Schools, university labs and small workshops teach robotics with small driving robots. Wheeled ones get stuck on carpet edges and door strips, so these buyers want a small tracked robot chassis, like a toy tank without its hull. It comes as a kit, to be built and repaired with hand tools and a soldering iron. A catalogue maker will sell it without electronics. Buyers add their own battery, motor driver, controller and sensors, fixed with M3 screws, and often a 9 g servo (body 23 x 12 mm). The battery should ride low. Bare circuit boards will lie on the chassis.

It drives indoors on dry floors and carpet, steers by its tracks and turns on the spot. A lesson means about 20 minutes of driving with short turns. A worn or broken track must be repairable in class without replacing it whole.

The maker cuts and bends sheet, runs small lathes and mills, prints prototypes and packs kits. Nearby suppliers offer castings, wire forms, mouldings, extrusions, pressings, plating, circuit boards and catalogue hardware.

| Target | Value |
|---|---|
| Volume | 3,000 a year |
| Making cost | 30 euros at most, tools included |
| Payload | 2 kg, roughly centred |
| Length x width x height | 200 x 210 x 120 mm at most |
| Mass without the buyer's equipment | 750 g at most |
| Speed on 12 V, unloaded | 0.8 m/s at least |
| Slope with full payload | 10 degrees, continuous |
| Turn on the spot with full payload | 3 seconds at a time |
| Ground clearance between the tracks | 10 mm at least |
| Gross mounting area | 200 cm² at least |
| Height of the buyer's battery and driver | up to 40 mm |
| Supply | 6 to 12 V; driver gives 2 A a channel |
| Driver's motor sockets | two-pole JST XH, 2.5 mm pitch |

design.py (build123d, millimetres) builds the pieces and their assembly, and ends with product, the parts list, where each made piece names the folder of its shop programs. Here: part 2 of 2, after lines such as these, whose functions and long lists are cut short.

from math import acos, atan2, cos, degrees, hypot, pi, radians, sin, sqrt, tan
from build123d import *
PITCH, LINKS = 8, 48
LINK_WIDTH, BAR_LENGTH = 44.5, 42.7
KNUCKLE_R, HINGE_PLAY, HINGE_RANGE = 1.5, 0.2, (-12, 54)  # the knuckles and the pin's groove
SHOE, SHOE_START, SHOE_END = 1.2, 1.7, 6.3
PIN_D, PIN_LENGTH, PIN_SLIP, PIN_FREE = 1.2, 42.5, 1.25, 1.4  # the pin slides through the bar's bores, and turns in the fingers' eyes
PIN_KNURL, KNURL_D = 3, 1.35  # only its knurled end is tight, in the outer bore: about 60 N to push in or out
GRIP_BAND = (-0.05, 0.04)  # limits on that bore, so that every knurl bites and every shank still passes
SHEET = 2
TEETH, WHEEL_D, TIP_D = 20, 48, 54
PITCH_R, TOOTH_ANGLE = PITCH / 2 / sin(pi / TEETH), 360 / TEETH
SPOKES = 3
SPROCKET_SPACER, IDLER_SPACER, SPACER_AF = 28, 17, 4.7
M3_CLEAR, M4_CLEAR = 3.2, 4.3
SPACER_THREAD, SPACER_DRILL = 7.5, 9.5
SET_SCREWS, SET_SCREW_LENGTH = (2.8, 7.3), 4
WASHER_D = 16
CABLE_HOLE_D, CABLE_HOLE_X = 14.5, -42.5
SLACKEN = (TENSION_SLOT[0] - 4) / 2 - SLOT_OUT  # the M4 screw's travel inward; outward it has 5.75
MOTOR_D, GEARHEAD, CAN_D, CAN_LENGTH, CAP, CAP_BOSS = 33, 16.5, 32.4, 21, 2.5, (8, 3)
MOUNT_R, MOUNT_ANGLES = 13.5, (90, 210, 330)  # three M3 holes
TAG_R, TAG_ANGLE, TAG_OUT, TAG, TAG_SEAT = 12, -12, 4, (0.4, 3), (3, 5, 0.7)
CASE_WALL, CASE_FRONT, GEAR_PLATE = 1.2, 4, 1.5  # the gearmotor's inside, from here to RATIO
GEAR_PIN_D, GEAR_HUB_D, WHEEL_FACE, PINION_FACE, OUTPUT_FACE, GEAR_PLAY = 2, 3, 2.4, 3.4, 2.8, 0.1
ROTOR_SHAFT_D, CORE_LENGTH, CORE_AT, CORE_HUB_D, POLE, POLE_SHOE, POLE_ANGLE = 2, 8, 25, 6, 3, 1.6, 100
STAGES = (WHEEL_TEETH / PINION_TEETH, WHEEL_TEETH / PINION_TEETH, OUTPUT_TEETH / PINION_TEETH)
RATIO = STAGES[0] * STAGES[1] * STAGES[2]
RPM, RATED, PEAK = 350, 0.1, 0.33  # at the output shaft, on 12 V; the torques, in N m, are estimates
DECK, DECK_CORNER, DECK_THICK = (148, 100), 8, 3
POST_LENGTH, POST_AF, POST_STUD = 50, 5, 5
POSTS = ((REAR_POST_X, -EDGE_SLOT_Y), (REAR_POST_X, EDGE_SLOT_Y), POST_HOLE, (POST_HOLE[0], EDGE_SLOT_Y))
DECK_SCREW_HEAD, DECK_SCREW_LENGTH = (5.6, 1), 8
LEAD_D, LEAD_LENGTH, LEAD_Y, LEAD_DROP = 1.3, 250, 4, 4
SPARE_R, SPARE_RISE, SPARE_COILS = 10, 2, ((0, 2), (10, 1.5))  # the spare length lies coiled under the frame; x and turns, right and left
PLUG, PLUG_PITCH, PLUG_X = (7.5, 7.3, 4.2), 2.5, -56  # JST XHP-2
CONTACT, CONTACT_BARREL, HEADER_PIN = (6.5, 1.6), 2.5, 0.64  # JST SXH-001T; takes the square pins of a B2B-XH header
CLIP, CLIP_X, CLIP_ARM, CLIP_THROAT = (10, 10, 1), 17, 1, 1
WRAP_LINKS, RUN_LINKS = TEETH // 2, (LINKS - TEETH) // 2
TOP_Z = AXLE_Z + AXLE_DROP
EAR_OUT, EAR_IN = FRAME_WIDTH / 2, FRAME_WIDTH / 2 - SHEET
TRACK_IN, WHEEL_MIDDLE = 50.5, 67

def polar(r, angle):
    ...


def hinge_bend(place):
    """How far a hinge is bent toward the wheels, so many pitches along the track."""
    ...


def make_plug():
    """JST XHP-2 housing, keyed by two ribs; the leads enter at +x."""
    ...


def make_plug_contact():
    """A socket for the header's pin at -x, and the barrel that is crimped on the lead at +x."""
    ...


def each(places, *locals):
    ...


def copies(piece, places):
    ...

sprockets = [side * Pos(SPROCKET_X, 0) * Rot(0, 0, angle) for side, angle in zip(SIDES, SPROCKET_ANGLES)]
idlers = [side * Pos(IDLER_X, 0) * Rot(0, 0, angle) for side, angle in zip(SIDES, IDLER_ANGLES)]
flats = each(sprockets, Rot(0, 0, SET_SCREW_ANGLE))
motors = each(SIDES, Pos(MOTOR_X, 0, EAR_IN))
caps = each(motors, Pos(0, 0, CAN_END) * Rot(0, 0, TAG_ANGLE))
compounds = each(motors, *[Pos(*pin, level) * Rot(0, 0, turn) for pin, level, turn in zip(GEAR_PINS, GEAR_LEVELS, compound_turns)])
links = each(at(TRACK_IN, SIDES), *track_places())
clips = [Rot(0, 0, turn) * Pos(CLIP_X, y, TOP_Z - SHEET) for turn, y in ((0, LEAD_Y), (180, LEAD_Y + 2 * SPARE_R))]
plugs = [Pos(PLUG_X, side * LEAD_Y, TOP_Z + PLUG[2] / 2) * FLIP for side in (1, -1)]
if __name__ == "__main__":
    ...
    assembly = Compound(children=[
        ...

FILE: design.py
        *copies(make_plug(), plugs),  # Motor plug
        *copies(make_plug_contact(), each(plugs, *[Pos(0, way * PLUG_PITCH / 2) for way in (1, -1)])),  # Plug contact
    ])

    def own(name, count, side):
        """The copies of a piece that belong to the right (0) or the left (1) side, count a side."""
        return [f"{name}-{side * count + k + 1}" for k in range(count)]

    def point(place, *xyz):
        return [round(v, 3) for v in (place * Pos(*xyz)).position]

    def put(names, way=None, travel=None):
        return {"put": names, "from": way, "travel": travel} if way else {"put": names}

    def made(name, material, finish):
        return {name: {"folder": name.lower().replace(" ", "_"), "material": material, "finish": finish}}

    def male(d, pitch, start, end):
        return [{"male": True, "d": d, "pitch": pitch, "from": [0, 0, start], "to": [0, 0, end]}]

    def tapped(mouth, way):
        return [{"male": False, "d": 3, "pitch": 0.5, "from": [0, 0, mouth], "to": [0, 0, mouth + way * SPACER_THREAD]}]

    def lead(n, pole):
        """From a solder tag through the clip, round the coil of spare length, and up through the cable hole to the plug."""
        side, (coil_x, turns) = 1 - 2 * n, SPARE_COILS[n]
        radius, lane = SPARE_R - pole * PLUG_PITCH / 2, side * (LEAD_Y + pole * PLUG_PITCH / 2)
        low, high = TOP_Z - SHEET - LEAD_DROP, TOP_Z + PLUG[2] / 2
        bend, back, up = (high - low) / 2, [-1, 0, 0], [0, 0, 1]
        tag, entry = point(caps[n], pole * TAG_R, 0, TAG[1] / 2 - CAP - TAG_OUT), point(clips[n], CLIP[0] / 2, side * pole * PLUG_PITCH / 2, -LEAD_DROP)
        way = [(tag, up if pole > 0 else list((Vector(entry) - Vector(tag)).normalized())), (entry, [-side, 0, 0])]
        for quarter in range(round(4 * turns) + 1):
            place = Pos(coil_x, side * (LEAD_Y + SPARE_R), low - quarter * SPARE_RISE / 4) * Rot(0, 0, -side * 90 * quarter)
            way.append((point(place, 0, -radius, 0), [round(-side * v) for v in place.x_axis.direction]))
        way += [([CABLE_HOLE_X + bend, lane, low], back), ([CABLE_HOLE_X, lane, low + bend], up), ([CABLE_HOLE_X - bend, lane, high], back),
                ([PLUG_X + CONTACT[0] / 2 - CONTACT_BARREL, lane, high], back)]
        return [["frame", *step] for step in way]

    GEARMOTOR = f"33GB-520 DC gearmotor 12 V {RPM} rpm 1.5 A stall, all-metal spur gearbox {RATIO}:1"
    MOTOR_PARTS = {  # count in a motor, material, finish, grams
        "Gear case": (1, "zinc", "#8f9194 as cast", 23), "Gear plate": (1, "zinc", "#8f9194 as cast", 7),
        "Case screw": (2, "steel", "zinc steel", 0.6), "Can screw": (2, "steel", "zinc steel", 0.2),
        "Gear pin": (2, "steel", "steel", 0.3), "First gear": (1, "sintered steel", "steel", 2), "Second gear": (1, "sintered steel", "steel", 2),
        "Output gear": (1, "sintered steel", "steel", 2.7), "Output shaft": (1, "steel", "steel", 3.5),
        "Retaining ring": (1, "spring steel", "blackened steel", 0.1), "Output bush": (1, "sintered bronze", "bronze", 1.3),
        "Motor can": (1, "steel", "zinc steel", 15), "Magnet": (2, "ferrite", "#3a3a3c as sintered", 6),
        "Motor bush": (2, "sintered bronze", "bronze", 0.2), "Rotor": (1, "steel", "steel", 11),
        "Winding": (1, "copper", "copper", 5), "End cap": (1, "PA6", "black plastic", 2.5), "Brush": (2, "brass", "brass", 0.2),
    }
    BEARING = "ball bearing MF74ZZ 4 x 7 x 2.5, flanged, shielded"
    PLUG_LEAD = f"DC supply plug JST XHP-2, 2 poles, 12 V 3 A, on a red and a black lead of 24 AWG, {LEAD_LENGTH} long"
    SHEET_ALLOY, BRASS = "aluminium 5052-H32", {"material": "brass C360", "finish": "brass"}
    pieces = {
        **made("Frame", SHEET_ALLOY, "#2b2b2e anodised"),
        **made("Deck", "acrylic", "frosted white clear"),
        **made("Track link", "acetal (POM)", "#1d1e24 plastic"),
        **made("Track pin", "stainless steel 304", "stainless steel"),
        **made("Coupling", "aluminium 6061-T6", "aluminium"),
        **made("Inner sprocket disc", SHEET_ALLOY, "aluminium"),
        **made("Outer sprocket disc", SHEET_ALLOY, "aluminium"),
        **made("Idler disc", SHEET_ALLOY, "aluminium"),
        **made("Idler axle", "stainless steel 303", "stainless steel"),
        "Deck post": {"bought": f"hexagon standoff M3x{POST_LENGTH}+{POST_STUD}, male-female, {POST_AF} AF", **BRASS, "threads": male(3, 0.5, 0, -POST_STUD) + tapped(POST_LENGTH, -1)},
        **{name: {"bought": f"hexagon standoff M3x{length}, female-female, {SPACER_AF} AF", **BRASS, "threads": tapped(0, 1) + tapped(length, -1)}
           for name, length in (("Sprocket spacer", SPROCKET_SPACER), ("Idler spacer", IDLER_SPACER))},
        "Axle washer": {"bought": f"penny washer {M4_CLEAR} x {WASHER_D} x {SHEET}", "material": SHEET_ALLOY, "finish": "aluminium"},
        "Post nut": {"bought": "ISO4032 M3", "finish": "stainless steel"},
        "Deck screw": {"bought": "low flat-head cross-recess screw M3x8, with nylon locking patch", "material": "stainless steel 304", "finish": "stainless steel", "threads": male(3, 0.5, 0, -DECK_SCREW_LENGTH)},
        "Set screw": {"bought": "ISO4026 M3x4", "finish": "blackened steel"},
        "Disc screw": {"bought": "ISO4762 M3x8", "finish": "stainless steel"},
        "Hub screw": {"bought": "ISO4762 M4x12", "finish": "stainless steel"},
        "End screw": {"bought": "ISO4762 M2x6", "finish": "stainless steel"},
        "Motor screw": {"bought": "ISO7380 M3x6", "finish": "stainless steel"},
        "End washer": {"bought": "ISO7089 M2", "finish": "stainless steel"},
        "Lock washer": {"bought": "conical lock washer NF E 25-511 Z M4", "material": "stainless steel 304", "finish": "stainless steel"},
        "Bearing outer ring": {"bought": BEARING, "material": "steel", "finish": "steel"},
        "Bearing inner ring": {"bought": BEARING, "material": "steel", "finish": "steel"},
        "Lead clip": {"bought": "self-adhesive side-entry cable clip 10 x 10", "material": "PA6", "finish": "black plastic", "grams": 0.3},
        "Motor plug": {"bought": PLUG_LEAD, "material": "PA6", "finish": "white plastic", "grams": 0.2},
        "Plug contact": {"bought": PLUG_LEAD, "material": "phosphor bronze", "finish": "#c8cacc tinned", "grams": 0.05},
        **{name: {"bought": GEARMOTOR, "material": material, "finish": finish, "grams": grams} for name, (_, material, finish, grams) in MOTOR_PARTS.items()},
    }
    pieces["Gear case"]["threads"] = [{"male": False, "d": 3, "pitch": 0.5, "from": [*polar(MOUNT_R, a), 0], "to": [*polar(MOUNT_R, a), -CASE_FRONT]} for a in MOUNT_ANGLES]

    HANDS = ("right", "left")
    SEATED, CLOSING = [RUN_LINKS + WRAP_LINKS // 2 - n for n in (0, 1)], RUN_LINKS // 2  # the links in the middle of the sprockets' wraps, and of the upper run
    ASTERN, AHEAD = -(WRAP_LINKS + 1) / 2, (WRAP_LINKS - 1) / 2  # pitches for which the seated links stay in the teeth
    bodies, joints, stops, loops, couples, joins, drives, cables = {"frame": ["Frame-1"]}, [], [], [], [], [], [], []
    # Screws and nuts go in with medium threadlocker, but for the deck screws, where it would craze the acrylic, and the axles' screws, which are set again.
    # Post nuts take 0.5 N m and deck screws 0.15. Posts and axles come before the motors, each axle finger-tight at the inner end of its slot.
    order = [put(["Frame-1"]), put(own("Deck post", len(POSTS), 0), [0, 0, 1], 10), put(own("Post nut", len(POSTS), 0), [0, 0, -1], 10)]
    running_gear = []
    for n, hand in enumerate(HANDS):
        def one(name):
            return f"{name}-{n + 1}"

        outward, inward = [0, 2 * n - 1, 0], [0, 1 - 2 * n, 0]
        sprocket_screws, idler_screws = own("Disc screw", 2 * SPOKES, n), own("Disc screw", 2 * SPOKES, n + 2)
        discs, washers = own("Idler disc", 2, n), own("Axle washer", 2, n)
        outer_rings, inner_rings = own("Bearing outer ring", 2, n), own("Bearing inner ring", 2, n)

        # Tensioner: the axle slides in the ear's slot, and its screw clamps it between the two washers. A positive move slackens the track.
        # Outward the track stops it: a new one, 1 longer than its path, sags 6. The slot runs on for 0.24 of wear in each hinge, more than a link's length in all.
        clamp_screw, slacken = f"Hub screw-{n + 3}", [1 - 2 * n, 0, 0]
        bodies[f"{hand} axle"] = [*map(one, ("Idler axle", "End washer", "End screw")), clamp_screw, *washers, *inner_rings]
        joints.append({"name": f"{hand} tensioner", "type": "slide", "on": "frame", "moves": f"{hand} axle", "at": point(idlers[n], 0, 0, EAR_IN + SHEET / 2),
                       "axis": slacken, "range": [0, SLACKEN], "holds_by": [washers[0], "Frame-1"]})

        # Wheels and gear train; a positive turn drives toward +x
        turning = {
            "sprocket": (point(sprockets[n], 0, 0, EAR_IN), [
                *map(one, ("Coupling", "Output shaft", "Output gear", "Retaining ring", "Inner sprocket disc", "Outer sprocket disc", "Lock washer", "Hub screw")),
                *own("Set screw", 2, n), *own("Sprocket spacer", SPOKES, n), *sprocket_screws]),
            "idler": (point(idlers[n], 0, 0, WHEEL_MIDDLE), [*discs, *outer_rings, *own("Idler spacer", SPOKES, n), *idler_screws]),
            "rotor": (point(motors[n], 0, 0, -CORE_AT), [one("Rotor"), one("Winding")]),
            "first gear": (point(compounds[2 * n], 0, 0, WHEEL_FACE), [one("First gear")]),
            "second gear": (point(compounds[2 * n + 1], 0, 0, WHEEL_FACE), [one("Second gear")]),
        }
        for name, (centre, parts) in turning.items():
            bodies[f"{hand} {name}"] = parts
            joints.append({"name": f"{hand} {name}", "type": "hinge", "on": f"{hand} axle" if name == "idler" else "frame", "moves": f"{hand} {name}", "at": centre, "axis": [0, 1, 0]})
        couples += [
            {"follows": f"{hand} second gear", "drive": f"{hand} sprocket", "ratio": -STAGES[2], "between": [one("Second gear"), one("Output gear")]},
            {"follows": f"{hand} first gear", "drive": f"{hand} second gear", "ratio": -STAGES[1], "between": [one("First gear"), one("Second gear")]},
            {"follows": f"{hand} rotor", "drive": f"{hand} first gear", "ratio": -STAGES[0], "between": [one("Rotor"), one("First gear")]},
        ]
        drives.append({"joint": f"{hand} sprocket", "by": [one("Motor can"), one("Rotor")], "rated": RATED, "peak": PEAK, "speed": RPM * 6})
        joins += [[bearing, seat, "press"] for bearing, seat in zip(outer_rings, discs)] + [[one("Lead clip"), "Frame-1", "glue"]]

        # Track: a closed chain of links, each with its pin. The sprocket's teeth drive it round without end, and it turns the idler.
        track, pins, places, seated = own("Track link", LINKS, n), own("Track pin", LINKS, n), links[n * LINKS:], SEATED[n]
        on_idler = track[seated + LINKS // 2]
        joints.append({"name": f"{hand} track", "type": "hinge", "on": "frame", "moves": f"{hand} link {seated + 1}", "at": point(sprockets[n], 0, 0, WHEEL_MIDDLE),
                       "axis": [0, 1, 0]})
        couples += [{"follows": f"{hand} track", "drive": f"{hand} sprocket", "ratio": 1, "between": [track[seated], one("Outer sprocket disc")]},
                    {"follows": f"{hand} idler", "drive": f"{hand} track", "ratio": 1, "between": [discs[1], on_idler], "friction": True}]
        stops += [{"joint": f"{hand} tensioner", "at": at_end, "between": pair} for at_end, pair in ((0, [discs[1], on_idler]), (SLACKEN, [clamp_screw, "Frame-1"]))]
        for k in [(seated + step) % LINKS for step in range(LINKS)]:
            link, before = f"{hand} link {k + 1}", f"{hand} link {(k - 1) % LINKS + 1}"
            hinge = {"at": point(places[k], 0, 0, BAR_LENGTH / 2), "axis": inward}
            bodies[link] = [track[k], pins[k]]
            joins.append([pins[k], track[k], "press"])
            if k == seated:
                loops.append({"between": [before, link], **hinge})
            else:
                joints.append({"name": f"{hand} hinge {k + 1}", "type": "hinge", "on": before, "moves": link, **hinge,
                               "range": [end - hinge_bend(k) for end in HINGE_RANGE], "limp": True})

        # Supply: 6 to 12 V DC, 3 A at most, from the owner's battery, fuse, main switch and dual H-bridge; the chassis is sold without them.
        # Each motor takes one channel of 2 A (0.1 A idle, 1.5 A stalled) through its own JST XH plug (3 A) and two leads of 24 AWG,
        # red and black, soldered to its tags. There is no brake, encoder or sensor; the owner's main switch cuts both drives.
        # The plugs lie on top of the frame. The coils pay out 120 of lead above the cable hole: to a driver on the frame, or on the deck through its centre hole.
        cables += [{"d": LEAD_D, "finish": colour, "through": lead(n, pole)} for pole, colour in ((1, "red plastic"), (-1, "black plastic"))]

        order += [put(washers[:1], inward, 10), put([clamp_screw], inward, 14), put(washers[1:], outward, 10), put([one("Idler axle")], outward, 10)]
        running_gear += [
            put([copy for name, (count, *_) in MOTOR_PARTS.items() for copy in own(name, count, n)], inward, 20),
            put(own("Motor screw", len(MOUNT_ANGLES), n), outward, 10),
            put([one("Lead clip")], [0, 0, -1], 10),
            put([one("Motor plug"), *own("Plug contact", 2, n)], [0, 0, 1], 10),  # its leads go down through the cable hole, and are soldered and clipped in
            {"group": f"{hand} idler", "steps": [
                put(discs[:1]), put([outer_rings[0], inner_rings[0]], inward, 5),
                put(own("Idler spacer", SPOKES, n), outward, 5), put(idler_screws[:SPOKES], inward, 10),
                put(discs[1:], outward, 5), put(idler_screws[SPOKES:], outward, 10), put([outer_rings[1], inner_rings[1]], outward, 5)]},
            put([f"@{hand} idler"], outward, 30), put([one("End washer")], outward, 5), put([one("End screw")], outward, 10),
            {"group": f"{hand} sprocket", "steps": [
                put([one("Inner sprocket disc")]),
                put(own("Sprocket spacer", SPOKES, n), outward, 5), put(sprocket_screws[:SPOKES], inward, 10),
                put([one("Outer sprocket disc")], outward, 5), put(sprocket_screws[SPOKES:], outward, 10),
                put([one("Coupling")], inward, 35), put([one("Lock washer")], outward, 5), put([one("Hub screw")], outward, 15)]},
            put([f"@{hand} sprocket"], outward, 15),
            put(own("Set screw", len(SET_SCREWS), n), list(flats[n].x_axis.direction), 6),
        ]
        for step in range(1, LINKS):
            k = (CLOSING + step) % LINKS
            running_gear += [put([track[k]], list(places[k].y_axis.direction), 10)] + [put([pins[k]], outward, PIN_LENGTH)] * (step > 1)
        swing = HINGE_RANGE[1] - 2
        along_link = (places[CLOSING] * Rot(0, 0, -swing)).x_axis.direction
        # The track is closed with the idler slid inward. Then it is tensioned: the idler is drawn out until the upper run sags 5 to 8, and the axle's
        # screw is tightened from the frame's open end, with the kit's 3 mm L-key or a ball-end driver at 25 degrees. Friction on its washer holds the axle still.
        slack = {copy: list(Vector(slacken) * SLACKEN) for copy in bodies[f"{hand} axle"] + bodies[f"{hand} idler"]}
        running_gear += [{"put": [track[CLOSING]], "turn": {"at": point(places[CLOSING], 0, 0, 0), "axis": inward, "angle": swing},
                          "path": [list(along_link * SHOE_END), [0, 0, -PITCH], list(Vector(outward) * TRACK_IN)]},
                         {**put(pins[CLOSING:CLOSING + 2], outward, PIN_LENGTH), "aside": slack}]
    order += [*running_gear, put(["Deck-1"], [0, 0, 1], 10), put(own("Deck screw", len(POSTS), 0), [0, 0, 1], 10)]

    def drive(ends, seconds):
        moves, travel = [], 0
        for end in ends:
            while travel != end:
                travel += 0.5 if end > travel else -0.5
                bends = {f"{hand} hinge {k + 1}": hinge_bend(k + along) - hinge_bend(k)
                         for hand, seated, along in zip(HANDS, SEATED, (travel, -travel)) for k in range(LINKS) if k != seated}
                moves.append({"roll": radians(travel * TOOTH_ANGLE) * TIP_D / 2, **bends})
        return [{"move": move, "seconds": seconds / len(moves), "steady": True} for move in moves]

    product = {
        "name": "Mini T101 tracked robot chassis",
        "yearly": 3000,
        "pieces": pieces,
        "bodies": bodies,
        "joins": joins,
        "joints": joints,
        "stops": stops,
        "loops": loops,
        "couples": couples,
        "drives": drives,
        "rolls": {"along": [1, 0, 0], "wheels": [[f"{hand} sprocket", f"Outer sprocket disc-{n + 1}"] for n, hand in enumerate(HANDS)]},
        # With 2 kg aboard a drive needs 0.02 N m on the level, and 0.14 for the seconds of a turn on the spot: over its rating, and under half its stall torque
        "tools": [{"on": "Deck-1", "at": [0, 0, TOP_Z + POST_LENGTH + DECK_THICK], "payload_kg": 2}],
        "carries": [{"on": ["Deck-1"], "newtons": 20}],
        "tolerances": {"Track link": {"features": [{"at": [0, 0, BAR_LENGTH - PIN_KNURL / 2], "d": PIN_SLIP, "size": list(GRIP_BAND)}]}},
        "cables": cables,
        "order": order,
        "show": drive([AHEAD, ASTERN, AHEAD, ASTERN, 0], 6),
        "spec": {"size": [165, 190, None], "grams": 605, "volts": 12,
                 "loads": [{"joint": f"{hand} sprocket", "newton_metres": PEAK} for hand in HANDS]},
    }
